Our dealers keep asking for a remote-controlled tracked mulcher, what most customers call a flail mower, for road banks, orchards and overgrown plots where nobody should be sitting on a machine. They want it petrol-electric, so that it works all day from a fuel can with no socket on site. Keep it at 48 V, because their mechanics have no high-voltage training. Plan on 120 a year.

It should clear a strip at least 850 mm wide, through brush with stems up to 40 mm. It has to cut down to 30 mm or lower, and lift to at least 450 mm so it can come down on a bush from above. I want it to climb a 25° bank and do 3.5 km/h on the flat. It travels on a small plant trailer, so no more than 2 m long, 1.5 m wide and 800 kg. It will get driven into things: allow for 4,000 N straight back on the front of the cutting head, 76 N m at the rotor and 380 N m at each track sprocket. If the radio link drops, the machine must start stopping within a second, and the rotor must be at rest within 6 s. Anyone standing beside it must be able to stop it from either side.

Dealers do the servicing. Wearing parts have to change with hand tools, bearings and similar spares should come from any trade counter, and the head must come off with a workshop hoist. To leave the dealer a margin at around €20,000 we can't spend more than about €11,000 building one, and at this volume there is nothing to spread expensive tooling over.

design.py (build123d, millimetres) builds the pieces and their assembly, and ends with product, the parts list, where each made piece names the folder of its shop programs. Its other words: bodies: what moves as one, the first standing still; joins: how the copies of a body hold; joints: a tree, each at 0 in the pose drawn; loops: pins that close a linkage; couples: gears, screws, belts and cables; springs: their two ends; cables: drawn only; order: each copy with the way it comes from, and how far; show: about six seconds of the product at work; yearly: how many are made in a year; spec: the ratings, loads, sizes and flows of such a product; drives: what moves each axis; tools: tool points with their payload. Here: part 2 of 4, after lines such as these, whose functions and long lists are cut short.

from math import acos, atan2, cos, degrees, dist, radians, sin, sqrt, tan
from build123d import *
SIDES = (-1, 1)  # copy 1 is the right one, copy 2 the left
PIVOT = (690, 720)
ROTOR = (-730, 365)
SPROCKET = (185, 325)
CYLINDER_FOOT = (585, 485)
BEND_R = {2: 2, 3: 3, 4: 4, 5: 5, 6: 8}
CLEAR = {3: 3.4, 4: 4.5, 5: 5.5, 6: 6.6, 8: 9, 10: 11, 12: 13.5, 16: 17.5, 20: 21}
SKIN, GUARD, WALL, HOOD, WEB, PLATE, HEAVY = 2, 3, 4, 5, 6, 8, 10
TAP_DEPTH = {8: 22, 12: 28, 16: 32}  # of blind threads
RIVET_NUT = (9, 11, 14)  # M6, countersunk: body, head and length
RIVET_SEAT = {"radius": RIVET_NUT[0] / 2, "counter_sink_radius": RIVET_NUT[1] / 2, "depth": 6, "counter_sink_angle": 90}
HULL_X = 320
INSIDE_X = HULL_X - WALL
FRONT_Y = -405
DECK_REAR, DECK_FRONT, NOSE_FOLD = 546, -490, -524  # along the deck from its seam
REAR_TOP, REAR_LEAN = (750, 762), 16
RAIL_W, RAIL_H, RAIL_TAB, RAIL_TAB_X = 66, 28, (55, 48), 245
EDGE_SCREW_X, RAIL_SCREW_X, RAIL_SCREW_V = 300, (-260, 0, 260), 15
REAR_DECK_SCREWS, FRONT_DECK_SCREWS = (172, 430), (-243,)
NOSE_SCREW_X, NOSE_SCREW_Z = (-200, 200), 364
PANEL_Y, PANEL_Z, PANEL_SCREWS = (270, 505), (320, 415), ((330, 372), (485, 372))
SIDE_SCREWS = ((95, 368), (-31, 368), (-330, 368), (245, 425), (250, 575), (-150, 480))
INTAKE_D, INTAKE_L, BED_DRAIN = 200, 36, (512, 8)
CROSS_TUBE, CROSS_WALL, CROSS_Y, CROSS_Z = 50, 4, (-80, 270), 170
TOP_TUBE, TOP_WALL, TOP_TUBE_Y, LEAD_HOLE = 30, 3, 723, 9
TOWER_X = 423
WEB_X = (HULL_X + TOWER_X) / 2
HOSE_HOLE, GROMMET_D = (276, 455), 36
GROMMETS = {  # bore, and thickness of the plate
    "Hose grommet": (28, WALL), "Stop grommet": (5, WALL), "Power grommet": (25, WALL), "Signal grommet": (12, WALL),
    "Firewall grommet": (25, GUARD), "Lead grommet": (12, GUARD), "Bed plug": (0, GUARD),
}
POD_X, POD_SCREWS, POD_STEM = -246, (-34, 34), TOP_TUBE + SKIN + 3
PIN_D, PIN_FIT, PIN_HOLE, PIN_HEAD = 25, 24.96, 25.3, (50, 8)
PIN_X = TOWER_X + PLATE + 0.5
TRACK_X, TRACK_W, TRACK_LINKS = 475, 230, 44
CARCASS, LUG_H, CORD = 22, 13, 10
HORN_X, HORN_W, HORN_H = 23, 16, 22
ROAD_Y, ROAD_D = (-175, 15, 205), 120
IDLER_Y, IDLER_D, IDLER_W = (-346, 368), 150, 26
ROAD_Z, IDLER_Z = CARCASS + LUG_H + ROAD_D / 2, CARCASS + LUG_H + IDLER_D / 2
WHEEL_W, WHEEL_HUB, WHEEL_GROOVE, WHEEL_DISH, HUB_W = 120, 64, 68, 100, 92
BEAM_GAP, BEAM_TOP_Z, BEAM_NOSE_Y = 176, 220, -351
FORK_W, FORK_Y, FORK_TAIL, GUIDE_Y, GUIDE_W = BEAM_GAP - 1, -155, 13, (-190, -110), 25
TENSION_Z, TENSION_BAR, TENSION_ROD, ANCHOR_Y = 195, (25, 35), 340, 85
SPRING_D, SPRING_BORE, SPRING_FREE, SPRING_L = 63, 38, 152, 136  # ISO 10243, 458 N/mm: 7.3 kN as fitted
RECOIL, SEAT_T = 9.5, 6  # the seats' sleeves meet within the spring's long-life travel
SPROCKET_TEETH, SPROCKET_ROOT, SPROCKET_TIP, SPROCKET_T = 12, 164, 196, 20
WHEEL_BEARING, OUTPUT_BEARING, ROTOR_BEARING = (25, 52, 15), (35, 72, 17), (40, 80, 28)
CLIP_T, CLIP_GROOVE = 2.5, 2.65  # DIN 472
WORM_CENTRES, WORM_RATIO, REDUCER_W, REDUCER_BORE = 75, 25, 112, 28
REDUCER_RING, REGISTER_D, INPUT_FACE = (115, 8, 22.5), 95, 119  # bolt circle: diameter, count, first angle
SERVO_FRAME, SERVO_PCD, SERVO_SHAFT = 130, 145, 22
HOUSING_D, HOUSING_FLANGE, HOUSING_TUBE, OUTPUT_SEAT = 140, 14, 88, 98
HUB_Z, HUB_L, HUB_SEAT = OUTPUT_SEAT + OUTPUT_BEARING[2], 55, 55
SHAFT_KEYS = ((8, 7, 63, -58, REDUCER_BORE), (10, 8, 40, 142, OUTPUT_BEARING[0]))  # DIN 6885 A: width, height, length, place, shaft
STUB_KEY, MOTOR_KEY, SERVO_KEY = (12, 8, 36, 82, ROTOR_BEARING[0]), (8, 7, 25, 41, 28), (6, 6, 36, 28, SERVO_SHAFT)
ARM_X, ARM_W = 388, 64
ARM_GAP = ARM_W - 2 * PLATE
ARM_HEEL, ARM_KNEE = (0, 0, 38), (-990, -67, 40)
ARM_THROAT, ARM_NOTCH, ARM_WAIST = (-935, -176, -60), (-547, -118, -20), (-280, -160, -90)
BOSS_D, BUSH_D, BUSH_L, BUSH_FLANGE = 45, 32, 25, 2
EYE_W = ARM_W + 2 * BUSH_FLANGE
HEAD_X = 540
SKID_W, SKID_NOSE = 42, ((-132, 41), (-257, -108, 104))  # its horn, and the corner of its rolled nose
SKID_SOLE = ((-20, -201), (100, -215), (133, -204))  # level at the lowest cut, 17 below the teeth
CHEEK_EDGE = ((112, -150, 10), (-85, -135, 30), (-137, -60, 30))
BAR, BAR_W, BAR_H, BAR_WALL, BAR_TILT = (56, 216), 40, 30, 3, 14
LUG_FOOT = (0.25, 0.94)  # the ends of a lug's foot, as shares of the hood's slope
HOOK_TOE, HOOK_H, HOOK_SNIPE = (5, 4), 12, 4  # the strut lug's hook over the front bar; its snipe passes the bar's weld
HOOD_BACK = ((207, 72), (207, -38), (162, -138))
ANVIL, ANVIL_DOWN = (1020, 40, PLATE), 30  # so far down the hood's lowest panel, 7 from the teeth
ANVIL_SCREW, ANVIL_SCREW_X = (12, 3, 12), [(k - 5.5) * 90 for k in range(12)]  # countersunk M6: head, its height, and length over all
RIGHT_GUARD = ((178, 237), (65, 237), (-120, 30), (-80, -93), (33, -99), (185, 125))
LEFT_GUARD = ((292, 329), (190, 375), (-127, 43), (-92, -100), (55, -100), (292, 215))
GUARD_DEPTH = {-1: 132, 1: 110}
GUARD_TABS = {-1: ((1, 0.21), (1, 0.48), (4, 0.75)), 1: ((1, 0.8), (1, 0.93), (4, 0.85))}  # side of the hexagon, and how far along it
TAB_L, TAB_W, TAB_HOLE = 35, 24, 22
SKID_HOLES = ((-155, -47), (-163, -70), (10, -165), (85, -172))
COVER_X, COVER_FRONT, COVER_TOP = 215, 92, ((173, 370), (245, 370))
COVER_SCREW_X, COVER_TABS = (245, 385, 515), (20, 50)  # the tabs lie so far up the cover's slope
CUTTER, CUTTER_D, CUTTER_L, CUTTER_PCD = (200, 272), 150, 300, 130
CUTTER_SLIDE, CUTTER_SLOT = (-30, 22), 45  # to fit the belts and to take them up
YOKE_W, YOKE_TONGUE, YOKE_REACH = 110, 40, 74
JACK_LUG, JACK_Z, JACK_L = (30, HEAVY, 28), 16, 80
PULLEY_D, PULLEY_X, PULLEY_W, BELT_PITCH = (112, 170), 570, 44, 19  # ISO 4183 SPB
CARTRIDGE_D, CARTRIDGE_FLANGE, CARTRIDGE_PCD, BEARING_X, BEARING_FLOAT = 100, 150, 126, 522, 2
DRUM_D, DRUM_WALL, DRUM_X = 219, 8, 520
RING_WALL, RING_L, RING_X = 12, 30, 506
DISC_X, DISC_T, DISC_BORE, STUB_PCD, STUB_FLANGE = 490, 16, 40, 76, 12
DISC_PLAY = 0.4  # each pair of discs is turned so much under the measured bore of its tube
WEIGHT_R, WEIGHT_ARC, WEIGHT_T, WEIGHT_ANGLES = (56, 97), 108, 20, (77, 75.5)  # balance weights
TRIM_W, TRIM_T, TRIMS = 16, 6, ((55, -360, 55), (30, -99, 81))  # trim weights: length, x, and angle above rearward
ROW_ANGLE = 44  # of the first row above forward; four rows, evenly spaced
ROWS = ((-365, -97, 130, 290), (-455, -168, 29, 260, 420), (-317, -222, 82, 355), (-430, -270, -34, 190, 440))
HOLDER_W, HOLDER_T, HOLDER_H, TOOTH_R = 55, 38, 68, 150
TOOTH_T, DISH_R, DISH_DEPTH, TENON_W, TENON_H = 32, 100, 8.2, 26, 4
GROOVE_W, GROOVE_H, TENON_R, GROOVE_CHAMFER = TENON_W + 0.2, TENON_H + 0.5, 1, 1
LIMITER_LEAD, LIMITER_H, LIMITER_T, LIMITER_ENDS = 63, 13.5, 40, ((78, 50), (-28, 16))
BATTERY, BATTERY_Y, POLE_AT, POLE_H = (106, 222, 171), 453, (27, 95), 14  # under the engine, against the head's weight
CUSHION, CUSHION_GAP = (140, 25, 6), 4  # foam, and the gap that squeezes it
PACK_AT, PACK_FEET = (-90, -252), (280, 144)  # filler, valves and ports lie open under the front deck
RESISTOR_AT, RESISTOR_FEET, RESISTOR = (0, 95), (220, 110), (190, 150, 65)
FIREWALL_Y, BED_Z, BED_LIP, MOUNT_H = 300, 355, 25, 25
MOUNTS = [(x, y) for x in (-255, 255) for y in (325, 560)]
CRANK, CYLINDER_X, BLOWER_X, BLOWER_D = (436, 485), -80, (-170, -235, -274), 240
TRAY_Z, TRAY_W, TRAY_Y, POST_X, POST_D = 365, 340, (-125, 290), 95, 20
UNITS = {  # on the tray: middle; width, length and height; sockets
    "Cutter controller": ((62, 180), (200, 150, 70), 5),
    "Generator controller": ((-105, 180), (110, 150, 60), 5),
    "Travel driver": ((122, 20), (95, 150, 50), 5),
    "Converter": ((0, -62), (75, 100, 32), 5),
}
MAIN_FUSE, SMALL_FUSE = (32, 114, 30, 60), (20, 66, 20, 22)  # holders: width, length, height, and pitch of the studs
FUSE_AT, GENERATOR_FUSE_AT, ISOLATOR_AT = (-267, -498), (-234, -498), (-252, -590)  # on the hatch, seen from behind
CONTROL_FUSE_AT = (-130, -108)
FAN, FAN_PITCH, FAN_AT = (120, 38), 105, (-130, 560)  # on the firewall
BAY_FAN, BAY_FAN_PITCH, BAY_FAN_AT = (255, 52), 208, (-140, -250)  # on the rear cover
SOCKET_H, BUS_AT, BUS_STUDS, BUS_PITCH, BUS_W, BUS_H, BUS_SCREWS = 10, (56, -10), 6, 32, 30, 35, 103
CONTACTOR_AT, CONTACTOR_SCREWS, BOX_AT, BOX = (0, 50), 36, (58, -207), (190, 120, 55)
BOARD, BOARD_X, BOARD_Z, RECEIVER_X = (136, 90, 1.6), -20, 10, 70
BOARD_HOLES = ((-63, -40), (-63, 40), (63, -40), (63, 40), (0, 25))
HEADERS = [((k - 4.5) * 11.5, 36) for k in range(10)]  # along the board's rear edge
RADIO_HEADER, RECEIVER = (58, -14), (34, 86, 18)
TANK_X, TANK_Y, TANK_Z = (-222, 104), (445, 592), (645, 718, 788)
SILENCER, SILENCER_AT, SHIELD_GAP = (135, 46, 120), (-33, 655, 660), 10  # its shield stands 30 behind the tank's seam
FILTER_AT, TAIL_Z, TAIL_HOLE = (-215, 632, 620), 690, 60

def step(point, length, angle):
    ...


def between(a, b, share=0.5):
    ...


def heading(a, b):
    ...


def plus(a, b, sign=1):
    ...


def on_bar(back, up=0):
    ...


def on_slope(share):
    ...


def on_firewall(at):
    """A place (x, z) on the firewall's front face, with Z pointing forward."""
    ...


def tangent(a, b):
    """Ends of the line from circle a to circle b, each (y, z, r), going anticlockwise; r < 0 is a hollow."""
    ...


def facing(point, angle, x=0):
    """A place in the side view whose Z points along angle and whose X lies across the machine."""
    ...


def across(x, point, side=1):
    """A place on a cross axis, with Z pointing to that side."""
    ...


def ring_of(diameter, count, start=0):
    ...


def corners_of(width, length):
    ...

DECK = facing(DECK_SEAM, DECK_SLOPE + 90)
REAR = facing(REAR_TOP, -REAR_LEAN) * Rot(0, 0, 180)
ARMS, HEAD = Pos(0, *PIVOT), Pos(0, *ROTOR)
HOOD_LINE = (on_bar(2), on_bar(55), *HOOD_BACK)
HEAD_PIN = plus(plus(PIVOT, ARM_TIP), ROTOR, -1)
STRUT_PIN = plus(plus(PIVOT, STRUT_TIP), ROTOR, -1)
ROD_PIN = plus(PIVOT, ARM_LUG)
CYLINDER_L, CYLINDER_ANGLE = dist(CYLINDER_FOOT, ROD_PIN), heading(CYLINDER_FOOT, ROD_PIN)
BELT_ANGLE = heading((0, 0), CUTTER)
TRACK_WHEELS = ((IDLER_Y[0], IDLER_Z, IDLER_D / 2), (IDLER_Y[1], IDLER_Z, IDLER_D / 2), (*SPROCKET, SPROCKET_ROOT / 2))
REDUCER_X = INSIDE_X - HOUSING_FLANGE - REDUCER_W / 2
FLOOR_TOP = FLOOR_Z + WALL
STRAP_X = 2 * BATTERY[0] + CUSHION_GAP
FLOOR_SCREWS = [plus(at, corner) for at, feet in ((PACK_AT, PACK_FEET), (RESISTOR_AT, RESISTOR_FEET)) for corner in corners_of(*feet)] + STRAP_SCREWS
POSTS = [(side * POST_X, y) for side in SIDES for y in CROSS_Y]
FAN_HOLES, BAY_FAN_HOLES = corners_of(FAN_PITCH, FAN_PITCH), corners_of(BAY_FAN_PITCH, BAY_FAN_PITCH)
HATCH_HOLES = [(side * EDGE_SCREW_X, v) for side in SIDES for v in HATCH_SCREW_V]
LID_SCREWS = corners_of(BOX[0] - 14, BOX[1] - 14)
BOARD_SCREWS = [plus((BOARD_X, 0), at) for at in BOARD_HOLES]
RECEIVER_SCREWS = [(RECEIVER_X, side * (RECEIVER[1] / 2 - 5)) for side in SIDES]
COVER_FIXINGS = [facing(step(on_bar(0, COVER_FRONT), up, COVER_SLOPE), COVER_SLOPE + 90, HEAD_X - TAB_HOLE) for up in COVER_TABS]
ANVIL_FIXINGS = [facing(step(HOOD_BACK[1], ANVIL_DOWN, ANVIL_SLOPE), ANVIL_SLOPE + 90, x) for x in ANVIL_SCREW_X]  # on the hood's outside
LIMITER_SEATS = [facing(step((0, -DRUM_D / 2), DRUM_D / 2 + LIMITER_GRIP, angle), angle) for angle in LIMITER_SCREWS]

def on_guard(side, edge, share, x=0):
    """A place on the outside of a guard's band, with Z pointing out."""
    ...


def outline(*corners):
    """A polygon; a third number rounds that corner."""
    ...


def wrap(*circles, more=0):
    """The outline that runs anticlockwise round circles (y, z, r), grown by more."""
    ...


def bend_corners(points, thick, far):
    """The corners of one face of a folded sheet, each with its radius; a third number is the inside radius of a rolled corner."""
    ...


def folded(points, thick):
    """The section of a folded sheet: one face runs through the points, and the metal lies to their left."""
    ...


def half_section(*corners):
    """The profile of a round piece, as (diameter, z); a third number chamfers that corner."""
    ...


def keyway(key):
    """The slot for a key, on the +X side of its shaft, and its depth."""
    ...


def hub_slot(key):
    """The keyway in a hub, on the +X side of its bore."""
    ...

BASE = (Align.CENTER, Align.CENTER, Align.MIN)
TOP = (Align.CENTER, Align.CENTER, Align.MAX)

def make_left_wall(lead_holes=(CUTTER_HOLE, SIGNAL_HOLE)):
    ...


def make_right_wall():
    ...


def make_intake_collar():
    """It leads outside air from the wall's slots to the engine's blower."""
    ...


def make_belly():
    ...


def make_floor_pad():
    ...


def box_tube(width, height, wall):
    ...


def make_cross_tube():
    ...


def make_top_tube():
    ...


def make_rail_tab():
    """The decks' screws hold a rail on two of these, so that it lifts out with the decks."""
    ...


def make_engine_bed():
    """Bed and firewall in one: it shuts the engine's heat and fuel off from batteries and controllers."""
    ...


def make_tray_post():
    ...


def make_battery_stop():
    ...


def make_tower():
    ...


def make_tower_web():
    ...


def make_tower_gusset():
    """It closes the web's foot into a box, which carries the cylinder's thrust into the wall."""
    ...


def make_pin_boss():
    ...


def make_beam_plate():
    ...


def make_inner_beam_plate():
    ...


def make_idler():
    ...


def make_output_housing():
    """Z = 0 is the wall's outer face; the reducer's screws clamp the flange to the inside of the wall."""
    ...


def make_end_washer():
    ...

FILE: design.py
def make_jack_lug():
    with BuildPart() as lug:
        Box(*JACK_LUG, align=(Align.CENTER, Align.MAX, Align.MIN))
        with Locations(facing((0, JACK_Z), 0)):
            Hole(10 / 2)  # M10
    return lug.part


def make_hood():
    with BuildPart() as hood:
        extrude(Plane.YZ * folded(HOOD_LINE[::-1], HOOD), HEAD_X, both=True)
        with Locations(*ANVIL_FIXINGS):
            CounterSinkHole(radius=CLEAR[6] / 2, counter_sink_radius=ANVIL_SCREW[0] / 2, depth=6, counter_sink_angle=90)
    return hood.part


def make_anvil():
    """The teeth shear wood against its lower edge. It takes the blows where they pass closest, and stiffens the hood."""
    with BuildPart() as anvil:
        Box(*ANVIL, align=BASE)
        with Locations(*[(x, 0) for x in ANVIL_SCREW_X]):
            Hole(6 / 2)  # M6
    return anvil.part


def make_front_bar():
    with BuildPart() as bar:
        extrude(box_tube(BAR_W, BAR_H, BAR_WALL), HEAD_X, both=True)
        with Locations(*[facing((-BAR_W / 2, 0), 180, x) for x in COVER_SCREW_X]):
            CounterSinkHole(**RIVET_SEAT)
    return bar.part


def make_skid():
    with BuildPart() as skid:
        extrude(Plane.YZ * folded(SKID_NOSE + SKID_SOLE, HOOD), SKID_W / 2, both=True)
    return skid.part


def make_skid_cheek():
    """The skid is welded round it, and is changed with it when the sole is worn."""
    horn, nose, *sole = bend_corners(SKID_NOSE + SKID_SOLE, HOOD, far=True)
    with BuildPart() as cheek:
        with BuildSketch(Plane.YZ):
            add(outline(between(horn, nose, 0.07), nose, *sole, *CHEEK_EDGE))
            with Locations(*SKID_HOLES):
                Circle(CLEAR[10] / 2, mode=Mode.SUBTRACT)
        extrude(amount=HOOD / 2, both=True)
    return cheek.part


def hood_lug(pin, radius, hole, foot):
    """A lug whose foot runs through these corners, from its front end down the hood's slope."""
    high, low = foot[0], foot[-1]
    rise, fall = tangent((*low, 0), (*pin, radius)), tangent((*pin, radius), (*high, 0))
    with BuildSketch(Plane.YZ) as sketch:
        with BuildLine():
            Polyline(fall[0], *foot, rise[1])
            TangentArc(rise[1], fall[0], tangent=plus(rise[1], low, -1))
        make_face()
        with Locations(pin):
            Circle(hole / 2, mode=Mode.SUBTRACT)
    return sketch.sketch


def make_head_lug():
    with BuildPart() as lug:
        extrude(hood_lug(HEAD_PIN, 30, CLEAR[20], [on_slope(share) for share in LUG_FOOT]), HEAVY / 2, both=True)
    return lug.part


def make_strut_lug():
    """It hooks over the front bar and runs down to the hood's lower fold, so that both stiff edges take the strut's pull."""
    (toe, toe_h), corner, fold = HOOK_TOE, on_bar(BAR_W, BAR_H), HOOD_LINE[1]
    foot = [on_bar(BAR_W, BAR_H + HOOK_H), on_bar(toe, BAR_H + toe_h), on_bar(toe, BAR_H), corner, on_bar(BAR_W, HOOK_SNIPE),
            on_bar(BAR_W + HOOK_SNIPE), fold, on_slope(LUG_FOOT[1])]
    with BuildPart() as lug:
        extrude(hood_lug(STRUT_PIN, 20, CLEAR[16], foot), HEAVY / 2, both=True)
        for at, radius in ((corner, 1.5 * BAR_WALL), (fold, BEND_R[HOOD] + HOOD)):
            fillet(lug.edges().filter_by(Axis.X).sort_by_distance((0, *at))[0], radius)
    return lug.part


def make_lifting_eye():
    with BuildPart() as eye:
        with BuildSketch(Plane.YZ):
            add(outline((-15, 0), (15, 0), (22, 42), (-22, 42)))
            with Locations((0, 42)):
                Circle(22)
                Circle(18 / 2, mode=Mode.SUBTRACT)
        extrude(amount=HEAVY / 2, both=True)
    return eye.part


def make_guard_tab():
    with BuildPart() as tab:
        Box(TAB_L, TAB_W, PLATE, align=(Align.MIN, Align.CENTER, Align.MAX))
        with Locations((TAB_HOLE, 0)):
            Hole(8 / 2)  # M8
    return tab.part


def guard_band(side, front):
    """Half of the band round a guard; the halves meet in the middle of the rear and the lower side."""
    corners = RIGHT_GUARD if side < 0 else LEFT_GUARD
    rear, low = between(corners[5], corners[0]), between(corners[3], corners[4])
    line, edges = ([rear, *corners[:4], low], (0, 1, 2)) if front else ([low, *corners[4:], rear], (4,))
    with BuildPart() as band:
        extrude(Plane.YZ * folded(line, GUARD), GUARD_DEPTH[side], dir=(side, 0, 0))
        with Locations(*[on_guard(side, edge, share, side * TAB_HOLE) for edge, share in GUARD_TABS[side] if edge in edges]):
            Hole(CLEAR[8] / 2, 5)
    return band.part


def make_bearing_guard_front():
    return guard_band(-1, front=True)


def make_bearing_guard_rear():
    return guard_band(-1, front=False)


def make_belt_guard_front():
    return guard_band(1, front=True)


def make_belt_guard_rear():
    return guard_band(1, front=False)


def make_bearing_guard_face(corners=RIGHT_GUARD):
    with BuildPart() as face:
        extrude(Plane.YZ * outline(*[(*corner, BEND_R[GUARD] + GUARD) for corner in corners]), GUARD / 2, both=True)
    return face.part


def make_belt_guard_face():
    return make_bearing_guard_face(LEFT_GUARD)


def make_motor_cover():
    with BuildPart() as cover:
        extrude(Plane.YZ.offset(COVER_X) * folded([on_bar(0, 3), on_bar(0, COVER_FRONT), *COVER_TOP], GUARD), HEAD_X - 1 - COVER_X, dir=(1, 0, 0))
        with Locations(*[facing(on_bar(0, BAR_H / 2), 180 - BAR_TILT, x) for x in COVER_SCREW_X]):
            Hole(CLEAR[6] / 2, 5)
        with Locations(*COVER_FIXINGS):
            Hole(CLEAR[8] / 2, 5)
    return cover.part


def bearing_cartridge(seat, floor, groove=()):
    """Z = 0 is the outer face of the head's plate."""
    body, end = CARTRIDGE_D - 0.05, BEARING_X - HEAD_X - HEAVY - 7
    with BuildPart() as cartridge:
        revolve(half_section((72, end), (body, end, 1), (body, 0), (CARTRIDGE_FLANGE, 0), (CARTRIDGE_FLANGE, HEAVY, 1), (seat, HEAVY, 1), *groove,
                             (seat, floor), (72, floor)), Axis.Z)
        with Locations(*ring_of(CARTRIDGE_PCD, 6)):
            Hole(CLEAR[10] / 2)
    return cartridge.part


def make_cartridge():
    """At the belts' end: its shoulder and circlip locate the rotor."""
    seat, floor = ROTOR_BEARING[1], BEARING_X - HEAD_X - HEAVY
    clip = floor + ROTOR_BEARING[2]
    return bearing_cartridge(seat, floor, [(seat, clip + CLIP_GROOVE), (seat + 3.5, clip + CLIP_GROOVE), (seat + 3.5, clip), (seat, clip)])


def make_floating_cartridge():
    """At the idle end: the bearing slides in it by what the welded head and rotor differ in length."""
    return bearing_cartridge(ROTOR_BEARING[1] + 0.02, BEARING_X - HEAD_X - HEAVY - BEARING_FLOAT)


# ---------------------------------------------------------------- rotor
def make_drum():
    with BuildPart() as drum:
        with BuildSketch(Plane.YZ):
            Circle(DRUM_D / 2)
            Circle(DRUM_D / 2 - DRUM_WALL, mode=Mode.SUBTRACT)
        extrude(amount=DRUM_X, both=True)
        with Locations(*[Pos(0, -ROTOR[0], -ROTOR[1]) * place for place in LIMITER_FIXINGS]):
            Hole(8 / 2, 20)  # M8
    return drum.part


def make_wrap_ring():
    with BuildPart() as ring:
        Cylinder(DRUM_D / 2 + RING_WALL, RING_L, align=BASE)
        Hole(DRUM_D / 2)
    return ring.part


def make_drum_disc():
    rim = DRUM_D - 2 * DRUM_WALL - DISC_PLAY
    with BuildPart() as disc:
        revolve(half_section((DISC_BORE, -DISC_T), (rim, -DISC_T, 2), (rim, 0, 2), (DISC_BORE, 0, 1)), Axis.Z)
        with Locations(*ring_of(STUB_PCD, 6)):
            Hole(10 / 2)  # M10
    return disc.part


def make_balance_weight():
    """One on each disc, nearly opposite each other, against the couple of the staggered teeth."""
    inner, outer = WEIGHT_R
    with BuildPart() as weight:
        with BuildSketch(Plane.XZ):
            with Locations((inner, 0)):
                Rectangle(outer - inner, WEIGHT_T, align=(Align.MIN, Align.MIN))
        revolve(axis=Axis.Z, revolution_arc=WEIGHT_ARC)
    return weight.part


def make_trim_weight(length=TRIMS[0][0]):
    """Cut to the length, and welded at the place, that the balancing stand finds for each rotor."""
    with BuildPart() as weight:
        Box(length, TRIM_W, TRIM_T, align=BASE)
    return weight.part


def make_short_trim_weight():
    return make_trim_weight(TRIMS[1][0])


def rotor_stub(*end):
    """Z = 0 is the face of the drum's disc."""
    seat, shoulder = ROTOR_BEARING[0] + 0.01, BEARING_X - DISC_X
    with BuildPart() as stub:
        revolve(half_section((0, -8), (DISC_BORE - 0.03, -8, 1), (DISC_BORE - 0.03, 0), (CARTRIDGE_D - 2, 0), (CARTRIDGE_D - 2, STUB_FLANGE, 1),
                             (48, STUB_FLANGE), (48, shoulder), (seat, shoulder),
                             *end, (0, end[-1][1])), Axis.Z)
        with Locations((0, 0, end[-1][1])):
            Hole(12 / 2, TAP_DEPTH[12])  # M12
        with Locations(*ring_of(STUB_PCD, 6)):
            Hole(CLEAR[10] / 2)
    return stub.part


def make_idle_stub():
    return rotor_stub((ROTOR_BEARING[0] + 0.01, BEARING_X - DISC_X + ROTOR_BEARING[2] - 1, 1))


def make_drive_stub():
    seat, past = ROTOR_BEARING[0], BEARING_X - DISC_X + ROTOR_BEARING[2]
    slot, depth = keyway(STUB_KEY)
    with BuildPart() as stub:
        add(rotor_stub((seat + 0.01, past - 1), (seat - 0.02, past), (seat - 0.02, PULLEY_X + 26 - DISC_X, 1)))
        extrude(slot, -depth, mode=Mode.SUBTRACT)
    return stub.part


def make_holder():
    """It stands on the drum at Z = 0; the tooth sits on its -Y face."""
    with BuildPart() as holder:
        Box(HOLDER_W, HOLDER_T, HOLDER_H, align=BASE)
        with Locations((0, -HOLDER_T / 2, 0)):
            Box(GROOVE_W, 2 * GROOVE_H, HOLDER_H, align=BASE, mode=Mode.SUBTRACT)
        chamfer(holder.edges().filter_by(Axis.Z).group_by(Axis.Y)[0].sort_by(Axis.X)[1:3], GROOVE_CHAMFER)
        with Locations(facing((0, TOOTH_R - DRUM_D / 2), 0)):
            Hole(CLEAR[16] / 2)
    return holder.part


def make_tooth():
    """The dish leaves sharp edges, and the tenon lets two of them cut in turn; the tooth is turned over when one is blunt."""
    with BuildPart() as tooth:
        Box(HOLDER_W, HOLDER_W, TOOTH_T, align=BASE)
        Box(TENON_W, HOLDER_W, TENON_H, align=TOP)
        fillet(tooth.edges().filter_by(Axis.Y).group_by(Axis.Z)[1].sort_by(Axis.X)[1:3], TENON_R)
        with Locations(Location((0, 0, TOOTH_T - DISH_DEPTH + DISH_R), (90, 0, 0))):
            Sphere(DISH_R, mode=Mode.SUBTRACT)
        Hole(16 / 2)  # M16
    return tooth.part


def make_limiter():
    """It touches the drum along its saddle, whose top is Z = 0."""
    (rear, wide), (front, narrow) = LIMITER_ENDS
    with BuildPart() as limiter:
        with BuildSketch(Plane.XY.offset(LIMITER_H)):
            add(outline((-wide / 2, rear, 5), (-narrow / 2, front, 5), (narrow / 2, front, 5), (wide / 2, rear, 5)))
        extrude(amount=-LIMITER_T)
        with Locations(across(0, (0, -DRUM_D / 2))):
            Hole(DRUM_D / 2)
        with Locations(*LIMITER_SEATS):
            Hole(CLEAR[8] / 2, 8)
            Cylinder(15 / 2, LIMITER_T, align=BASE, mode=Mode.SUBTRACT)
    return limiter.part


def make_logic_board():
    with BuildPart() as board:
        with BuildSketch():
            Rectangle(*BOARD[:2])
            with Locations(*BOARD_HOLES):
                Circle(3.2 / 2, mode=Mode.SUBTRACT)
        extrude(amount=BOARD[2])
    return board.part


# ---------------------------------------------------------------- bought parts, to catalogue sizes
HEXAGON = {  # across flats, head, nut
    4: (7, 2.8, 3.2), 5: (8, 3.5, 4.7), 6: (10, 4, 5.2), 8: (13, 5.3, 6.8), 10: (16, 6.4, 8.4), 12: (18, 7.5, 10.8), 16: (24, 10, 14.8),
    20: (30, 12.5, 18),
}
WASHER = {12: (13, 24, 2.5), 16: (17, 30, 3), 20: (21, 37, 3)}
ROUND_HEAD = {"ISO4762": {4: (7, 4, 3), 5: (8.5, 5, 4), 8: (13, 8, 6), 10: (16, 10, 8)}, "ISO7380": {6: (10.5, 3.3, 4), 8: (14, 4.4, 5)},
              "ISO7045": {3: (5.6, 2.4, 2), 4: (8, 3.1, 2.5)}}


def make_hexagon(flats, height):
    with BuildPart() as hexagon:
        with BuildSketch():
            RegularPolygon(flats / 2, 6, major_radius=False)
        extrude(amount=height)
        revolve(half_section((0, 0), (flats * 1.2, 0), (flats * 1.2, height - flats * 0.08), (flats * 0.95, height), (0, height)), Axis.Z,
                mode=Mode.INTERSECT)
    return hexagon.part


def make_bolt(thread, length):
    with BuildPart() as bolt:
        add(make_hexagon(*HEXAGON[thread][:2]))
        Cylinder(thread / 2, length, align=TOP)
    return bolt.part


def make_screw(standard, thread, length):
    head, height, socket = ROUND_HEAD[standard][thread]
    with BuildPart() as screw:
        revolve(half_section((0, -length), (thread, -length), (thread, 0), (head, 0), (head, height, 0.6 if standard == "ISO4762" else height * 0.65),
                             (0, height)), Axis.Z)
        with BuildSketch(Plane.XY.offset(height)):
            RegularPolygon(socket / 2, 6, major_radius=False)
        extrude(amount=-height * 0.55, mode=Mode.SUBTRACT)
    return screw.part


def make_anvil_screw():
    """Z = 0 is the top of its countersunk head."""
    head, height, length = ANVIL_SCREW
    with BuildPart() as screw:
        revolve(half_section((0, -length), (6, -length), (6, -height), (head, 0), (0, 0)), Axis.Z)
        with BuildSketch():
            RegularPolygon(4 / 2, 6, major_radius=False)
        extrude(amount=-2, mode=Mode.SUBTRACT)
    return screw.part


def make_nut(thread, locking=False):
    flats, _, height = HEXAGON[thread]
    with BuildPart() as nut:
        add(make_hexagon(flats, height))
        if locking:
            Cylinder(flats * 0.45, height + (1.8 if thread == 4 else thread * 0.3), align=BASE)
        Hole(thread / 2)
    return nut.part


def make_rivet_nut():
    body, head, length = RIVET_NUT
    with BuildPart() as nut:  # the bulge that setting raises behind the sheet is left out
        revolve(half_section((body - 2, 0), (body - 2, 8 - length), (6, 8 - length), (6, -length), (body, -length), (body, (body - head) / 2),
                             (head, 0)), Axis.Z)
    return nut.part


def make_ring(bore, outside, width):
    with BuildPart() as ring:
        Cylinder(outside / 2, width, align=BASE)
        Hole(bore / 2)
    return ring.part


def make_bearing(size, split):
    """Inner and outer ring of a sealed bearing."""
    bore, outside, width = size
    with BuildPart() as inner:
        revolve(half_section((bore, 0, 0.6), (split, 0), (split, width), (bore, width, 0.6)), Axis.Z)
    with BuildPart() as outer:
        revolve(half_section((split + 0.2, 0), (outside, 0, 0.6), (outside, width, 0.6), (split + 0.2, width)), Axis.Z)
    return inner.part, outer.part


def make_circlip(groove, bore):
    with BuildPart() as clip:
        add(make_ring(bore - 7, groove, CLIP_T))
        Box(groove, 8, 3 * CLIP_T, align=(Align.MIN, Align.CENTER, Align.CENTER), mode=Mode.SUBTRACT)
    return clip.part


def make_key(key):
    with BuildPart() as bar:
        with BuildSketch():
            SlotOverall(key[2], key[0])
        extrude(amount=key[1])
    return bar.part


def make_tension_rod():
    with BuildPart() as rod:
        Cylinder(16 / 2, TENSION_ROD, align=TOP)
    return rod.part


def make_track():
    """Staggered, stepped lugs outside; guide horns and sprocket pockets inside."""
    # the steel links and cords in the rubber are left out
    cord = wrap(*TRACK_WHEELS, more=CORD).wire()
    first = cord.param_at_point((SPROCKET[0], SPROCKET[1] + SPROCKET_ROOT / 2 + CORD))

    def link(k):
        share = (first + k / TRACK_LINKS) % 1
        at, way = cord.position_at(share), cord.tangent_at(share)
        out = heading((0, 0), (way.X, way.Y)) - 90
        return facing((at.X, at.Y), out) * Pos(0, 0, -CORD)

    with BuildPart() as lug:
        with BuildSketch(Plane.XY.offset(CARCASS - 3)):
            add(outline((14, -13), (56, -13), (56, -5), (TRACK_W / 2 - 2, -5), (TRACK_W / 2 - 2, 13), (46, 13), (46, 5), (14, 5)))
        extrude(amount=LUG_H + 3, taper=8)
    with BuildPart() as horns:
        with Locations(*[Plane.YZ.offset(side * HORN_X - HORN_W / 2) for side in SIDES]):
            add(Solid.extrude(outline((-12, 4), (-6, -HORN_H), (6, -HORN_H), (12, 4)).face(), (0, 0, HORN_W)))
    with BuildPart() as track:
        with BuildSketch(Plane.YZ):
            add(wrap(*TRACK_WHEELS, more=CARCASS))
            add(wrap(*TRACK_WHEELS), mode=Mode.SUBTRACT)
        extrude(amount=TRACK_W / 2, both=True)
        with Locations(*[link(k) for k in range(TRACK_LINKS)]):
            Box(SPROCKET_T + 3, 27, 36, mode=Mode.SUBTRACT)
        with Locations(*[link(k + 0.5) for k in range(TRACK_LINKS)]):
            add(horns.part)
        with Locations(*[link(k / 2) * Rot(0, 0, 180 * k) for k in range(2 * TRACK_LINKS)]):
            add(lug.part)
        split(bisect_by=Plane.XY)  # the lugs flatten on the ground
    return track.part


def make_reducer():
    """Size 75 worm reducer about its output; the input points forward."""
    worm = facing((-INPUT_FACE, WORM_CENTRES), 0)
    with BuildPart() as case:
        extrude(Plane.YZ * outline((-86, -86, 14), (86, -86, 14), (86, 100, 14), (-86, 100, 14)), 45, both=True)
        Cylinder(HOUSING_D / 2, REDUCER_W, rotation=(0, 90, 0))
        Cylinder(REGISTER_D / 2 - 0.02, REDUCER_W + 6, rotation=(0, 90, 0))
        with Locations(worm):
            Cylinder(44, 2 * INPUT_FACE - 22, align=BASE)
            Box(SERVO_FRAME, SERVO_FRAME, 14, align=BASE)
            Cylinder(110 / 2, 5, align=BASE, mode=Mode.SUBTRACT)
            with Locations((0, 0, 6.9)):
                Cylinder(40.1 / 2, 53.1, align=BASE, mode=Mode.SUBTRACT)
            Cylinder(30.1 / 2, 200, align=BASE, mode=Mode.SUBTRACT)
            with Locations(*ring_of(SERVO_PCD, 4, 45)):
                Hole(8 / 2, 14)
        Cylinder(62, 32, rotation=(0, 90, 0), mode=Mode.SUBTRACT)
        Cylinder(45.1 / 2, 2 * REDUCER_W, rotation=(0, 90, 0), mode=Mode.SUBTRACT)
        with Locations(*[across(side * REDUCER_W / 2, (0, 0), side) for side in SIDES]):
            with Locations(*ring_of(*REDUCER_RING)):
                Hole(8 / 2, 14)
    return case.part


def make_worm_wheel():
    with BuildPart() as wheel:
        Cylinder(45 / 2, 120)
        Cylinder(WORM_CENTRES - 15.5, 31.8)
        Hole(REDUCER_BORE / 2)
        extrude(hub_slot(SHAFT_KEYS[0]), 60, both=True, mode=Mode.SUBTRACT)
    return wheel.part


def make_worm():
    with BuildPart() as worm:
        revolve(half_section((0, 55), (SERVO_SHAFT, 55), (SERVO_SHAFT, 7), (40, 7), (40, 59.9), (30, 59.9), (30, 199.9), (0, 199.9)), Axis.Z)
        extrude(hub_slot(SERVO_KEY), 55, mode=Mode.SUBTRACT)
    return worm.part


def make_travel_motor():
    """Flange at Z = 0; stator, then brake and encoder."""
    with BuildPart() as motor:
        with BuildSketch():
            RectangleRounded(SERVO_FRAME, SERVO_FRAME, 10)
            Circle(25.1 / 2, mode=Mode.SUBTRACT)
            with Locations(*ring_of(SERVO_PCD, 4, 45)):
                Circle(CLEAR[8] / 2, mode=Mode.SUBTRACT)
        extrude(amount=-12)
        revolve(half_section((25.1, 4), (109.95, 4), (109.95, -12), (126, -12), (126, -190), (118, -190), (118, -245), (90, -245), (90, -272, 5),
                             (0, -272),
                             (0, -240), (25.1, -240), (25.1, -175), (71, -175), (71, -25), (25.1, -25)), Axis.Z)
        with Locations(Location((0, -55, -170), (90, 0, 0)), Location((0, -52, -220), (90, 0, 0))):
            Cylinder(12, 22, align=BASE)  # power socket; encoder and brake socket
    return motor.part


def make_travel_rotor():
    slot, depth = keyway(SERVO_KEY)
    with BuildPart() as rotor:
        revolve(half_section((0, 52), (SERVO_SHAFT - 0.02, 52, 1), (SERVO_SHAFT - 0.02, 5), (25, 5), (25, -25.1), (70, -25.1), (70, -174.9),
                             (25, -174.9), (25, -238), (0, -238)), Axis.Z)
        extrude(slot, -depth, mode=Mode.SUBTRACT)
    return rotor.part


def make_cutter_motor():
    """Face at Z = 0; the leads enter at the far end."""
    end = -CUTTER_L
    with BuildPart() as motor:
        ribs = [corner for z in range(-255, -40, 30) for corner in ((CUTTER_D, z), (CUTTER_D - 6, z), (CUTTER_D - 6, z + 8), (CUTTER_D, z + 8))]
        revolve(half_section((0, end + 8), (110, end + 8), (116, end), (CUTTER_D, end, 4), *ribs, (CUTTER_D, 0, 2), (35.1, 0), (35.1, -30), (91, -30),
                             (91, -240),
                             (35.1, -240), (35.1, -275), (0, -275)), Axis.Z)
        with Locations((0, 0, end + 8)):
            Cylinder(28, 45, align=TOP)  # terminal box
        with Locations(*ring_of(CUTTER_PCD, 4, 45)):
            Hole(8 / 2, 20)
    return motor.part


def make_cutter_rotor():
    shaft, shoulder = MOTOR_KEY[4] - 0.02, PULLEY_X - 5 - HEAD_X
    slot, depth = keyway(MOTOR_KEY)
    with BuildPart() as rotor:
        revolve(half_section((0, -273), (35, -273), (35, -239.9), (90, -239.9), (90, -30.1), (35, -30.1), (35, shoulder), (shaft, shoulder),
                             (shaft, shoulder + 31, 1), (0, shoulder + 31)), Axis.Z)
        with Locations((0, 0, shoulder + 31)):
            Hole(12 / 2, TAP_DEPTH[12])
        extrude(slot, -depth, mode=Mode.SUBTRACT)
    return rotor.part


BELT_Z = [PULLEY_W / 2 + side * BELT_PITCH / 2 for side in SIDES]


def belt_flank(depth):
    """Half the width of an SPB groove at that depth under its datum diameter."""
    return 7 - depth * tan(radians(17))


def make_pulley(datum, key, hub):
    grooves = [corner for z in BELT_Z
               for corner in ((datum + 7, z - belt_flank(-3.5)), (datum - 28, z - belt_flank(14)), (datum - 28, z + belt_flank(14)),
                              (datum + 7, z + belt_flank(-3.5)))]
    with BuildPart() as pulley:
        revolve(half_section((key[4], -hub, 1), (52, -hub), (52, 0), (datum + 7, 0), *grooves, (datum + 7, PULLEY_W), (datum - 42, PULLEY_W),
                             (datum - 42, 28), (key[4], 28, 1)), Axis.Z)
        extrude(hub_slot(key), PULLEY_W, both=True, mode=Mode.SUBTRACT)
    return pulley.part


def make_belt():
    path = (Plane.YZ * wrap((0, 0, PULLEY_D[1] / 2), (*CUTTER, PULLEY_D[0] / 2))).wire()
    start = path.edges().filter_by(GeomType.LINE)[0]
    out = Vector(start @ 0).normalized() if abs(Vector(start @ 0).length - PULLEY_D[1] / 2) < 1 else Vector(start @ 1).normalized()
    plane = Plane(out * PULLEY_D[1] / 2, x_dir=(1, 0, 0), z_dir=Vector(1, 0, 0).cross(out))
    with BuildPart() as belt:
        sweep(plane * outline((-belt_flank(-3.5), 3.5), (-belt_flank(9.5), -9.5), (belt_flank(9.5), -9.5), (belt_flank(-3.5), 3.5)), path)
    return belt.part


STROKE, RETRACT, GLAND_Z, PORTS_Z, PISTON_Z = 90, 28.8, 262, (95, 225), 130


def make_barrel():
    with BuildPart() as barrel:
        bottom = PISTON_Z - RETRACT
        revolve(half_section((0, 18), (60, 18, 10), (60, GLAND_Z - 26), (64, GLAND_Z - 26), (64, GLAND_Z - 6, 2), (50, GLAND_Z - 6),
                             (50, GLAND_Z - 2), (38, GLAND_Z - 2), (38, GLAND_Z),
                             (28.1, GLAND_Z), (28.1, bottom + STROKE + 40), (50, bottom + STROKE + 40), (50, bottom), (0, bottom)), Axis.Z)
        Cylinder(BOSS_D / 2, EYE_W, rotation=(0, 90, 0))
        Cylinder(PIN_D / 2 + 0.01, EYE_W, rotation=(0, 90, 0), mode=Mode.SUBTRACT)
        with Locations(*[Location((0, 28, z), (-90, 0, 0)) for z in PORTS_Z]):
            Cylinder(10, 20, align=BASE)  # banjo fittings; the cap end's holds the hose-burst valve
    return barrel.part


def make_piston_rod():
    with BuildPart() as rod:
        revolve(half_section((0, PISTON_Z), (49.9, PISTON_Z), (49.9, PISTON_Z + 40), (28, PISTON_Z + 40), (28, CYLINDER_L - 15),
                             (0, CYLINDER_L - 15)), Axis.Z)
        with Locations((0, 0, CYLINDER_L)):
            Cylinder(21, ARM_GAP - 2, rotation=(0, 90, 0))
            Cylinder(PIN_D / 2 + 0.01, ARM_GAP, rotation=(0, 90, 0), mode=Mode.SUBTRACT)
    return rod.part


PACK_PORTS = [(x, 55, z) for x in (-20, 20) for z in (85, 115)]


def make_power_pack():
    with BuildPart() as pack:
        Box(PACK_FEET[0] + 30, PACK_FEET[1] + 24, 5, align=BASE)
        Box(80, 110, 135, align=BASE)  # valve block
        with Locations((-40, 0, 62)):
            Cylinder(58, 128, rotation=(0, -90, 0), align=BASE)  # tank
        with Locations((40, 0, 58)):
            Cylinder(54, 128, rotation=(0, 90, 0), align=BASE)  # motor
        with Locations((-15, 25, 135), (-15, -25, 135), (-110, 0, 115), (110, 0, 108)):
            Cylinder(16, 30, align=BASE)  # lift valve, float valve, filler, starter relay
        with Locations(*corners_of(*PACK_FEET)):
            Hole(CLEAR[8] / 2, 6)
    return pack.part


RESISTOR_STUDS = [(side * 30, RESISTOR[1] / 2 - 15, RESISTOR[2] + 14) for side in SIDES]


def make_brake_resistor():
    with BuildPart() as resistor:
        Box(RESISTOR_FEET[0] + 24, RESISTOR[1], 5, align=BASE)
        Box(*RESISTOR, align=BASE)
        with Locations((0, -30, RESISTOR[2])):
            with GridLocations(14, 0, 12, 1):
                Box(7, RESISTOR[1], 24, mode=Mode.SUBTRACT)
        with Locations(*RESISTOR_STUDS):
            Cylinder(7, 14, align=TOP)
        with Locations(*corners_of(*RESISTOR_FEET)):
            Hole(CLEAR[8] / 2, 6)
    return resistor.part


def make_engine():
    """Crankcase, inclined cylinder and blower on two foot rails; Z = 0 is their underside."""
    foot, top = BED_Z + MOUNT_H, 220
    crank, (front, rear) = (CRANK[0], CRANK[1] - foot), [y for _, y in MOUNTS[:2]]
    case, cowl, mouth = BLOWER_X
    with BuildPart() as engine:
        with Locations((0, front), (0, rear)):
            Box(2 * MOUNTS[-1][0] + 36, 26, 6, align=BASE)
        extrude(Plane.YZ.offset(case) * outline((front, 6), (rear, 6), (rear, top, 50), (front, top, 70)), 25 - case, dir=(1, 0, 0))
        with Locations(facing(crank, 25, CYLINDER_X)):
            Box(125, 115, 212, align=BASE)
            Box(100, 80, 242, align=BASE)  # rocker cover
            with Locations(*[(0, 0, z) for z in range(135, 210, 14)]):
                Box(150, 135, 4)
        with Locations(across(case, crank, -1)):
            Cylinder(BLOWER_D / 2, case - cowl, align=BASE)
            Cylinder(INTAKE_D / 2, case - mouth, align=BASE)
        with Locations(*[(x, TANK_Y[0] + 40, top) for x in (-150, 10)]):
            Box(24, 40, TANK_Z[0] - foot - top, align=BASE)
        with Locations((SILENCER_AT[0] - 30, SILENCER_AT[1] - 5, SILENCER_AT[2] - foot)):
            Cylinder(16, 70, align=TOP)  # exhaust pipe
        with Locations((*FILTER_AT[:2], FILTER_AT[2] - foot)):
            Box(50, 45, 65, align=TOP)  # carburettor
            with Locations((0, 0, -45)):
                Cylinder(18, CYLINDER_X - FILTER_AT[0], rotation=(0, 90, 0), align=BASE)
        with Locations(*MOUNTS):
            Hole(CLEAR[8] / 2, 7)
    return engine.part


def make_generator():
    with BuildPart() as generator:
        revolve(half_section((0, 0), (170, 0), (170, 30), (205, 30), (205, 165, 4), (180, 165), (180, 205, 12), (0, 205)), Axis.Z)
        with Locations((-102, 0, 100)):
            Box(40, 70, 80)  # terminal box
    return generator.part


def make_tank():
    low, seam, top = [z - TANK_Z[0] for z in TANK_Z]
    width, length = TANK_X[1] - TANK_X[0], TANK_Y[1] - TANK_Y[0]
    with BuildPart() as tank:
        with BuildSketch(Plane.XY.offset(seam)):
            RectangleRounded(width - 12, length - 12, 38)
        extrude(amount=top - seam, taper=9)
        fillet(tank.edges().group_by(Axis.Z)[-1], 20)
        with BuildSketch(Plane.XY.offset(seam)):
            RectangleRounded(width - 12, length - 12, 38)
        extrude(amount=low - seam, taper=7)
        with BuildSketch(Plane.XY.offset(seam)):
            RectangleRounded(width, length, 44)
        extrude(amount=3, both=True)
    return tank.part


def make_tank_cap():
    with BuildPart() as cap:
        Cylinder(29, 14, align=BASE)
        chamfer(cap.edges().sort_by(Axis.Z)[-1], 3)
        with PolarLocations(32, 10):
            Hole(6)
    return cap.part


def make_silencer():
    width, depth, height = SILENCER
    with BuildPart() as silencer:
        Box(*SILENCER, align=BASE)
        fillet(silencer.edges().group_by(Axis.Z)[-1], 8)
        with Locations(*[(side * width / 3, 0, height) for side in SIDES]):
            Cylinder(5, SHIELD_GAP - 1, align=BASE)  # posts of the shield
        with Locations(facing((depth / 2, TAIL_Z - SILENCER_AT[2]), 0)):
            Hole(30 / 2, 15)
    return silencer.part

def make_heat_shield():
    """Bright sheet with air behind it, shut toward the tank and the air filter."""
    width, depth, height = [size + 2 * SHIELD_GAP for size in SILENCER]
    with BuildPart() as shield:
        Box(width, depth, height, align=BASE)
        Box(width - 2, depth - 2, height - 1, align=BASE, mode=Mode.SUBTRACT)
        with Locations((0, 0, height)):
            with GridLocations(18, 34, 8, 2):
                Box(7, 20, 4, mode=Mode.SUBTRACT)
        with Locations(facing((depth / 2, TAIL_Z - SILENCER_AT[2] + SHIELD_GAP), 0)):
            Hole(20, 2)
    return shield.part


def make_tail_pipe():
    with BuildPart() as pipe:
        revolve(half_section((25, -12), (30, -12), (30, 0), (34, 0), (34, 75), (25, 75)), Axis.Z)
    return pipe.part


def make_air_filter():
    with BuildPart() as box:
        Box(80, 58, 100, align=BASE)
        fillet(box.edges().filter_by(Axis.Z), 12)
    return box.part


def make_mount():
    with BuildPart() as mount:
        Cylinder(20, MOUNT_H, align=BASE)
        Cylinder(8 / 2, 20, align=TOP)
        with Locations((0, 0, MOUNT_H)):
            Hole(8 / 2, 11)
    return mount.part


def make_battery():
    with BuildPart() as battery:
        Box(*BATTERY, align=BASE)
        chamfer(battery.edges().group_by(Axis.Z)[-1], 3)
        with Locations(*[(side * POLE_AT[0], POLE_AT[1], BATTERY[2]) for side in SIDES]):
            Box(18, 18, POLE_H, align=BASE)
    return battery.part


def make_cushion():
    with BuildPart() as cushion:
        Box(*CUSHION, align=BASE)
    return cushion.part


def sockets(name):
    _, (width, length, height), count = UNITS[name]
    return [((k + 0.5) * width / count - width / 2, 32 - length / 2, height + SOCKET_H) for k in range(count)]


def make_controller(name):
    """A potted, finned case on a foot plate, with a row of keyed sockets."""
    width, length, height = UNITS[name][1]
    with BuildPart() as case:
        Box(width, length, 6, align=BASE)
        Box(width, length - 36, height, align=BASE)
        with Locations((0, 46 - length / 2, height)):
            with GridLocations(12, 0, int(width / 12) - 1, 1):
                Box(6, length, 16, align=(Align.CENTER, Align.MIN, Align.CENTER), mode=Mode.SUBTRACT)
        with Locations(*sockets(name)):
            Cylinder(min(width / 13, 14), SOCKET_H, align=TOP)
        with Locations(*corners_of(width - 16, length - 16)):
            Hole(CLEAR[5] / 2)
    return case.part


def make_contactor():
    with BuildPart() as contactor:
        Box(40, 2 * CONTACTOR_SCREWS + 16, 6, align=BASE)
        Cylinder(28, 58, align=BASE)
        with Locations((-14, 0), (14, 0)):
            Cylinder(7, 72, align=BASE)
        with GridLocations(0, 2 * CONTACTOR_SCREWS, 1, 2):
            Hole(CLEAR[5] / 2)
    return contactor.part


def make_bus_bar():
    with BuildPart() as bar:
        Box(BUS_W, 2 * BUS_SCREWS + 14, 6, align=BASE)
        Box(BUS_W, BUS_STUDS * BUS_PITCH, 20, align=BASE)
        with GridLocations(0, BUS_PITCH, 1, BUS_STUDS):
            Cylinder(8 / 2, BUS_H, align=BASE)
        with GridLocations(0, 2 * BUS_SCREWS, 1, 2):
            Hole(CLEAR[5] / 2)
    return bar.part


STUD_H = 14


def make_fuse(width, length, height, pitch):
    with BuildPart() as holder:
        Box(width, length, 6, align=BASE)
        Box(width, length - 30, height, align=BASE)
        with GridLocations(0, pitch, 1, 2):
            Cylinder(width / 5, height + STUD_H, align=BASE)
        with GridLocations(0, length - 14, 1, 2):
            Hole(CLEAR[5] / 2)
    return holder.part


def make_fan():
    with BuildPart() as fan:  # frame, hub and struts; the blades are left out
        with BuildSketch():
            RectangleRounded(FAN[0], FAN[0], 4)
            Circle(FAN[0] / 2 - 2, mode=Mode.SUBTRACT)
            Circle(20)
            with PolarLocations(0, 2):
                Rectangle(FAN[0], 3)
                Rectangle(3, FAN[0])
            with Locations(*FAN_HOLES):
                Circle(CLEAR[4] / 2, mode=Mode.SUBTRACT)
        extrude(amount=FAN[1])
    return fan.part


def make_bay_fan():
    """Z = 0 is the face that lies on the cover."""
    blades, depth = BAY_FAN
    with BuildPart() as fan:  # shroud, motor and struts; the blades are left out
        Cylinder(blades / 2 + 8, depth, align=BASE)
        with PolarLocations(0, 2, 45, 180):
            Box(BAY_FAN_PITCH * sqrt(2) + 20, 22, 6, align=BASE)
        Hole(blades / 2 + 3)
        with Locations((0, 0, depth)):
            Cylinder(55, depth - 8, align=TOP)
            with PolarLocations(0, 2, 45, 180):
                Box(blades + 10, 10, 6, align=TOP)
        with Locations(*BAY_FAN_HOLES):
            Hole(CLEAR[6] / 2)
    return fan.part


ENTRY_Z = 40  # of the cable entries in the box's rear wall


def make_control_box():
    width, length, height = BOX
    with BuildPart() as box:
        Box(width + 32, length - 10, 6, align=BASE)
        Box(*BOX, align=BASE)
        with Locations((0, 0, 3)):
            Box(width - 6, length - 6, height, align=BASE, mode=Mode.SUBTRACT)
        with Locations(*LID_SCREWS):
            Box(12, 12, height, align=BASE)
        with Locations(*BOARD_SCREWS):
            Cylinder(3.5, BOARD_Z, align=BASE)
        with Locations((RECEIVER_X, 0)):
            Box(20, RECEIVER[1], BOARD_Z, align=BASE)
        with Locations(*[(*at, height) for at in LID_SCREWS]):
            Hole(4 / 2, 12)
        with Locations(*[(*at, BOARD_Z) for at in BOARD_SCREWS + RECEIVER_SCREWS]):
            Hole(3 / 2, 7)
        with Locations(*corners_of(width + 16, length - 30)):
            Hole(CLEAR[5] / 2)
        with Locations(*[facing((length / 2, ENTRY_Z), 0, BOARD_X + x) for x, _ in HEADERS]):
            Hole(5 / 2, 4)
        with Locations(facing((length / 2, ENTRY_Z), 0, RECEIVER_X)):
            Hole(3 / 2, 4)
    return box.part


def make_box_lid():
    with BuildPart() as lid:
        Box(*BOX[:2], 4, align=BASE)
        with Locations(*LID_SCREWS):
            Hole(CLEAR[4] / 2)
    return lid.part


def make_receiver():
    with BuildPart() as receiver:
        Box(*RECEIVER[:2], 2, align=BASE)
        Box(RECEIVER[0], RECEIVER[1] - 20, RECEIVER[2], align=BASE)
        with Locations(*[(0, y) for _, y in RECEIVER_SCREWS]):
            Hole(CLEAR[3] / 2)
    return receiver.part


def make_antenna():
    with BuildPart() as pod:
        Box(92, 28, 16, align=BASE)
        fillet(pod.edges().group_by(Axis.Z)[-1], 3)
        Cylinder(LEAD_HOLE / 2 - 0.2, POD_STEM, align=TOP)  # sleeve of its lead
        with Locations(*[(x, 0, 16) for x in POD_SCREWS]):
            CounterBoreHole(CLEAR[6] / 2, 6, 6)
    return pod.part


STOP_REACH, ISOLATOR_STUDS = 45, [(side * 15, 0, -52) for side in SIDES]


def make_stop_button():
    """Z = 0 is the panel's face; the body is threaded M22 for its ring nut."""
    with BuildPart() as button:
        revolve(half_section((0, -STOP_REACH), (22, -STOP_REACH), (22, 0), (28, 0), (28, 4), (16, 4), (16, 11), (30, 11), (30, 20, 3), (0, 20)),
                Axis.Z)
    return button.part


def make_isolator():
    """Z = 0 is the panel's back."""
    with BuildPart() as switch:
        Box(58, 58, 36, align=TOP)
        fillet(switch.edges().filter_by(Axis.Z), 8)
        Cylinder(22 / 2, 14, align=BASE)
        Box(20, 7, 34, align=BASE)
        with Locations(*ISOLATOR_STUDS):
            Cylinder(7, 16, align=BASE)
    return switch.part


def make_grease_nipple():
    with BuildPart() as nipple:
        add(make_hexagon(10, 6))
        revolve(half_section((0, -6), (8, -6), (8, 0), (6, 0), (6, 11), (4.5, 13), (6.5, 15.5), (4, 19), (0, 19)), Axis.Z)
    return nipple.part


def make_grommet(name):
    bore, thick = GROMMETS[name]
    with BuildPart() as grommet:
        revolve(half_section((bore, -thick - 2), (GROMMET_D + 3, -thick - 2), (GROMMET_D + 3, -thick), (GROMMET_D, -thick), (GROMMET_D, 0),
                             (GROMMET_D + 8, 0), (GROMMET_D + 8, 3, 1), (bore, 3)), Axis.Z)
    return grommet.part


# ---------------------------------------------------------------- places
def both(x, point=(0, 0)):
    """The places of a flat piece on the right and on the left."""
    return [Pos(side * x, *point) for side in SIDES]


def outward(x, point):
    """The places of a round piece on the right and on the left, Z pointing out."""
    return [across(side * x, point, side) for side in SIDES]


def inward(x, point):
    return [across(side * x, point, -side) for side in SIDES]


def lifted(places, height):
    return [place * Pos(0, 0, height) for place in places]


def around(places, diameter, count, height, start=0):
    return [place * Pos(*at, height) for place in places for at in ring_of(diameter, count, start)]


def ends(places, half):
    """Two places for each: half away along +Z and along -Z, pointing apart."""
    return [place * turn * Pos(0, 0, half) for place in places for turn in (Location(), Rot(180, 0, 0))]


def copies(piece, places):
    return [place * piece for place in places]


ROAD_WHEELS = [across(side * TRACK_X, (y, ROAD_Z), side) for side in SIDES for y in ROAD_Y]
FRONT_IDLERS, REAR_IDLERS = [outward(TRACK_X, (y, IDLER_Z)) for y in IDLER_Y]
FIXED_WHEELS = ROAD_WHEELS + REAR_IDLERS
OUTPUTS = outward(HULL_X, SPROCKET)
INPUTS = [facing((SPROCKET[0] - INPUT_FACE, SPROCKET[1] + WORM_CENTRES), 0, side * REDUCER_X) for side in SIDES]
CYLINDERS = [facing(CYLINDER_FOOT, CYLINDER_ANGLE, side * ARM_X) for side in SIDES]
STUBS, CARTRIDGES = outward(DISC_X, ROTOR), outward(HEAD_X + HEAVY, ROTOR)
CUTTER_AT = plus(ROTOR, CUTTER)
CUTTER_FACE = across(HEAD_X, CUTTER_AT) * Rot(0, 0, BELT_ANGLE)
STATIONS = [HEAD * Rot(90 - ROW_ANGLE - 90 * row, 0, 0) * Pos(x, 0, 0) for row, places in enumerate(ROWS) for x in places]
LIMITER_FIXINGS = [station * Rot(LIMITER_LEAD, 0, 0) * Pos(0, 0, DRUM_D / 2) * seat for seat in LIMITER_SEATS for station in STATIONS]
TRIM_PLACES = [facing(step(ROTOR, DRUM_D / 2, angle), angle, x) for _, x, angle in TRIMS]
TOOTH_BACKS = [station * facing((HOLDER_T / 2, TOOTH_R), 0) for station in STATIONS]
TAB_FACES = [(side, HEAD * on_guard(side, edge, share, side * (HEAD_X + HEAVY))) for side in SIDES for edge, share in GUARD_TABS[side]]
ARM_TOP, ARM_REAR, ARM_FRONT = tangent(ARM_HEEL, ARM_KNEE), tangent(ARM_WAIST, ARM_HEEL), tangent(ARM_THROAT, ARM_NOTCH)
YOKE = CUTTER_FACE * Pos(0, 0, HEAVY)
JACK_LUG_Y = CUTTER_SLIDE[0] - YOKE_REACH - 2
ANVIL_PLACE = HEAD * facing(step(HOOD_BACK[1], ANVIL_DOWN, heading(*HOOD_BACK[1:])), heading(*HOOD_BACK[1:]) - 90) * Pos(0, 0, HOOD)
GUIDE_AT = (sum(GUIDE_Y) / 2, TENSION_Z + TENSION_BAR[1] / 2 + 0.5)
SEATS_Y = (FORK_Y, FORK_Y + SPRING_L + 2 * SEAT_T)
BOX_BASE, FAN_FACE = Pos(*BOX_AT, TRAY_Z), on_firewall(FAN_AT)
BAY_FAN_FACE, FUSE_BASE, GENERATOR_FUSE_BASE = [REAR * Location((*at, 0), (180, 0, 0)) for at in (BAY_FAN_AT, FUSE_AT, GENERATOR_FUSE_AT)]
CONTROL_FUSE_BASE = Location((*CONTROL_FUSE_AT, TRAY_Z), (0, 0, 90))
BATTERY_X = [(k - 1.5) * BATTERY[0] for k in range(4)]
BATTERY_FRONT = BATTERY_Y - BATTERY[1] / 2 - CUSHION_GAP
CUSHIONS = [  # on the stop, under the strap, inside its legs
    *[facing((BATTERY_FRONT, FLOOR_TOP + CUSHION[1] / 2), 0, side * BATTERY[0]) for side in SIDES],
    *[facing((BATTERY_Y, FLOOR_TOP + BATTERY[2] + CUSHION_GAP), 270, side * BATTERY[0]) for side in SIDES],
    *inward(STRAP_X, (BATTERY_Y, FLOOR_TOP + BATTERY[2] / 2 + HEAVY)),
]
HOUSING_SCREWS = around(OUTPUTS, *REDUCER_RING[:2], 0, REDUCER_RING[2])
RAILS = [DECK * Pos(0, v, -SKIN) for v in (DECK_FRONT, 0)]
WALLS = ["Right wall-1", "Left wall-1"]
RIVET_NUTS = [  # the copy that each is set in, and its place
    *[(wall, DECK * Pos(side * EDGE_SCREW_X, v, -SKIN)) for side, wall in zip(SIDES, WALLS) for v in REAR_DECK_SCREWS + FRONT_DECK_SCREWS],
    *[(wall, across(side * HULL_X, at, side)) for side, wall in zip(SIDES, WALLS) for at in SIDE_SCREWS + PANEL_SCREWS],
    *[("Belly-1", facing((FRONT_Y, NOSE_SCREW_Z), 180, x)) for x in NOSE_SCREW_X],
    *[("Belly-1", REAR * Pos(*at)) for at in HATCH_HOLES],
    *[("Top tube-1", Pos(x, TOP_TUBE_Y, REAR_TOP[1])) for x in (POD_X + POD_SCREWS[0], POD_X + POD_SCREWS[1], -POD_X)],
    *[(f"Deck rail-{k}", rail * Pos(0, side * RAIL_SCREW_V)) for k, rail in enumerate(RAILS, 1) for side in SIDES],
    *[("Front bar-1", HEAD * facing(on_bar(0, BAR_H / 2), 180 - BAR_TILT, x)) for x in COVER_SCREW_X],
]
PINS = outward(PIN_X, PIVOT) + outward(PIN_X, CYLINDER_FOOT)


def strip_places(line, start):
    """Strips lie between an arm's plates, flush with one of their edges."""
    return [ARMS * facing(step(line[0], start, heading(*line)), heading(*line) - 90, side * ARM_X) for side in SIDES]


def tension(y, angle):
    return [facing((y, TENSION_Z), angle, side * TRACK_X) for side in SIDES]


if __name__ == "__main__":
    washer_16, end_washer, end_bolt, nut_16 = make_ring(*WASHER[16]), make_end_washer(), make_bolt(12, 30), make_nut(16)
    wheel_inner, wheel_outer = make_bearing(WHEEL_BEARING, 33.6)
    output_inner, output_outer = make_bearing(OUTPUT_BEARING, 47)
    rotor_inner, rotor_outer = make_bearing(ROTOR_BEARING, 54)
    cover_screw, main_fuse, idler = make_screw("ISO7380", 6, 16), make_fuse(*MAIN_FUSE), make_idler()
    wheel_seats = ends(FIXED_WHEELS + FRONT_IDLERS, HUB_W / 2 - WHEEL_BEARING[2])
    shaft_ends = lifted(OUTPUTS, HUB_Z + HUB_L) + inward(ARM_X - ARM_W / 2 - 0.3, ROD_PIN) + [across(-BEARING_X - ROTOR_BEARING[2], ROTOR, -1),
        across(PULLEY_X + 28, ROTOR), across(PULLEY_X + 28, CUTTER_AT)]
    pin_feet = inward(INSIDE_X, PIVOT) + inward(INSIDE_X, CYLINDER_FOOT)
    head_pins = outward(ARM_X, plus(ROTOR, HEAD_PIN))
    guard_fixings = [place * Pos(side * TAB_HOLE, 0) for side, place in TAB_FACES]
    strut_pin = across(HEAVY / 2, plus(ROTOR, STRUT_PIN))
    assembly = Compound(children=[
        make_belly(),  # Belly-1
        Pos(-HULL_X, 0, 0) * make_right_wall(),  # Right wall-1
        Pos(HULL_X, 0, 0) * make_left_wall(),  # Left wall-1
        *copies(make_cross_tube(), [Pos(0, y, CROSS_Z) for y in CROSS_Y]),  # Cross tube
        Pos(0, TOP_TUBE_Y, REAR_TOP[1] - TOP_TUBE / 2) * make_top_tube(),  # Top tube-1
        *copies(make_rail_tab(), [rail * Location((side * RAIL_TAB_X, 0, -WALL), (0, 0, 90 - 90 * side)) for rail in RAILS
                                  for side in SIDES]),  # Rail tab
        *copies(make_floor_pad(), [Pos(*at, FLOOR_TOP) for at in FLOOR_SCREWS]),  # Floor pad
        make_engine_bed(),  # Engine bed-1
        across(-INSIDE_X, CRANK) * make_intake_collar(),  # Intake collar-1
        *copies(make_tray_post(), [Pos(*at, CROSS_Z + CROSS_TUBE / 2) for at in POSTS]),  # Tray post
        Pos(0, BATTERY_FRONT, FLOOR_TOP) * make_battery_stop(),  # Battery stop-1
        *copies(make_tower(), both(TOWER_X + PLATE / 2)),  # Tower
        *copies(make_tower_web(), both(WEB_X)),  # Tower web
        *copies(make_tower_gusset(), both(WEB_X)),  # Tower gusset
        *copies(make_pin_boss(), outward(HULL_X, PIVOT) + outward(HULL_X, CYLINDER_FOOT)),  # Pin boss
        *copies(make_output_housing(), OUTPUTS),  # Output housing
        *copies(make_inner_beam_plate(), both(TRACK_X - (BEAM_GAP + WEB) / 2)),  # Inner beam plate
        *copies(make_beam_plate(), both(TRACK_X + (BEAM_GAP + WEB) / 2)),  # Beam plate
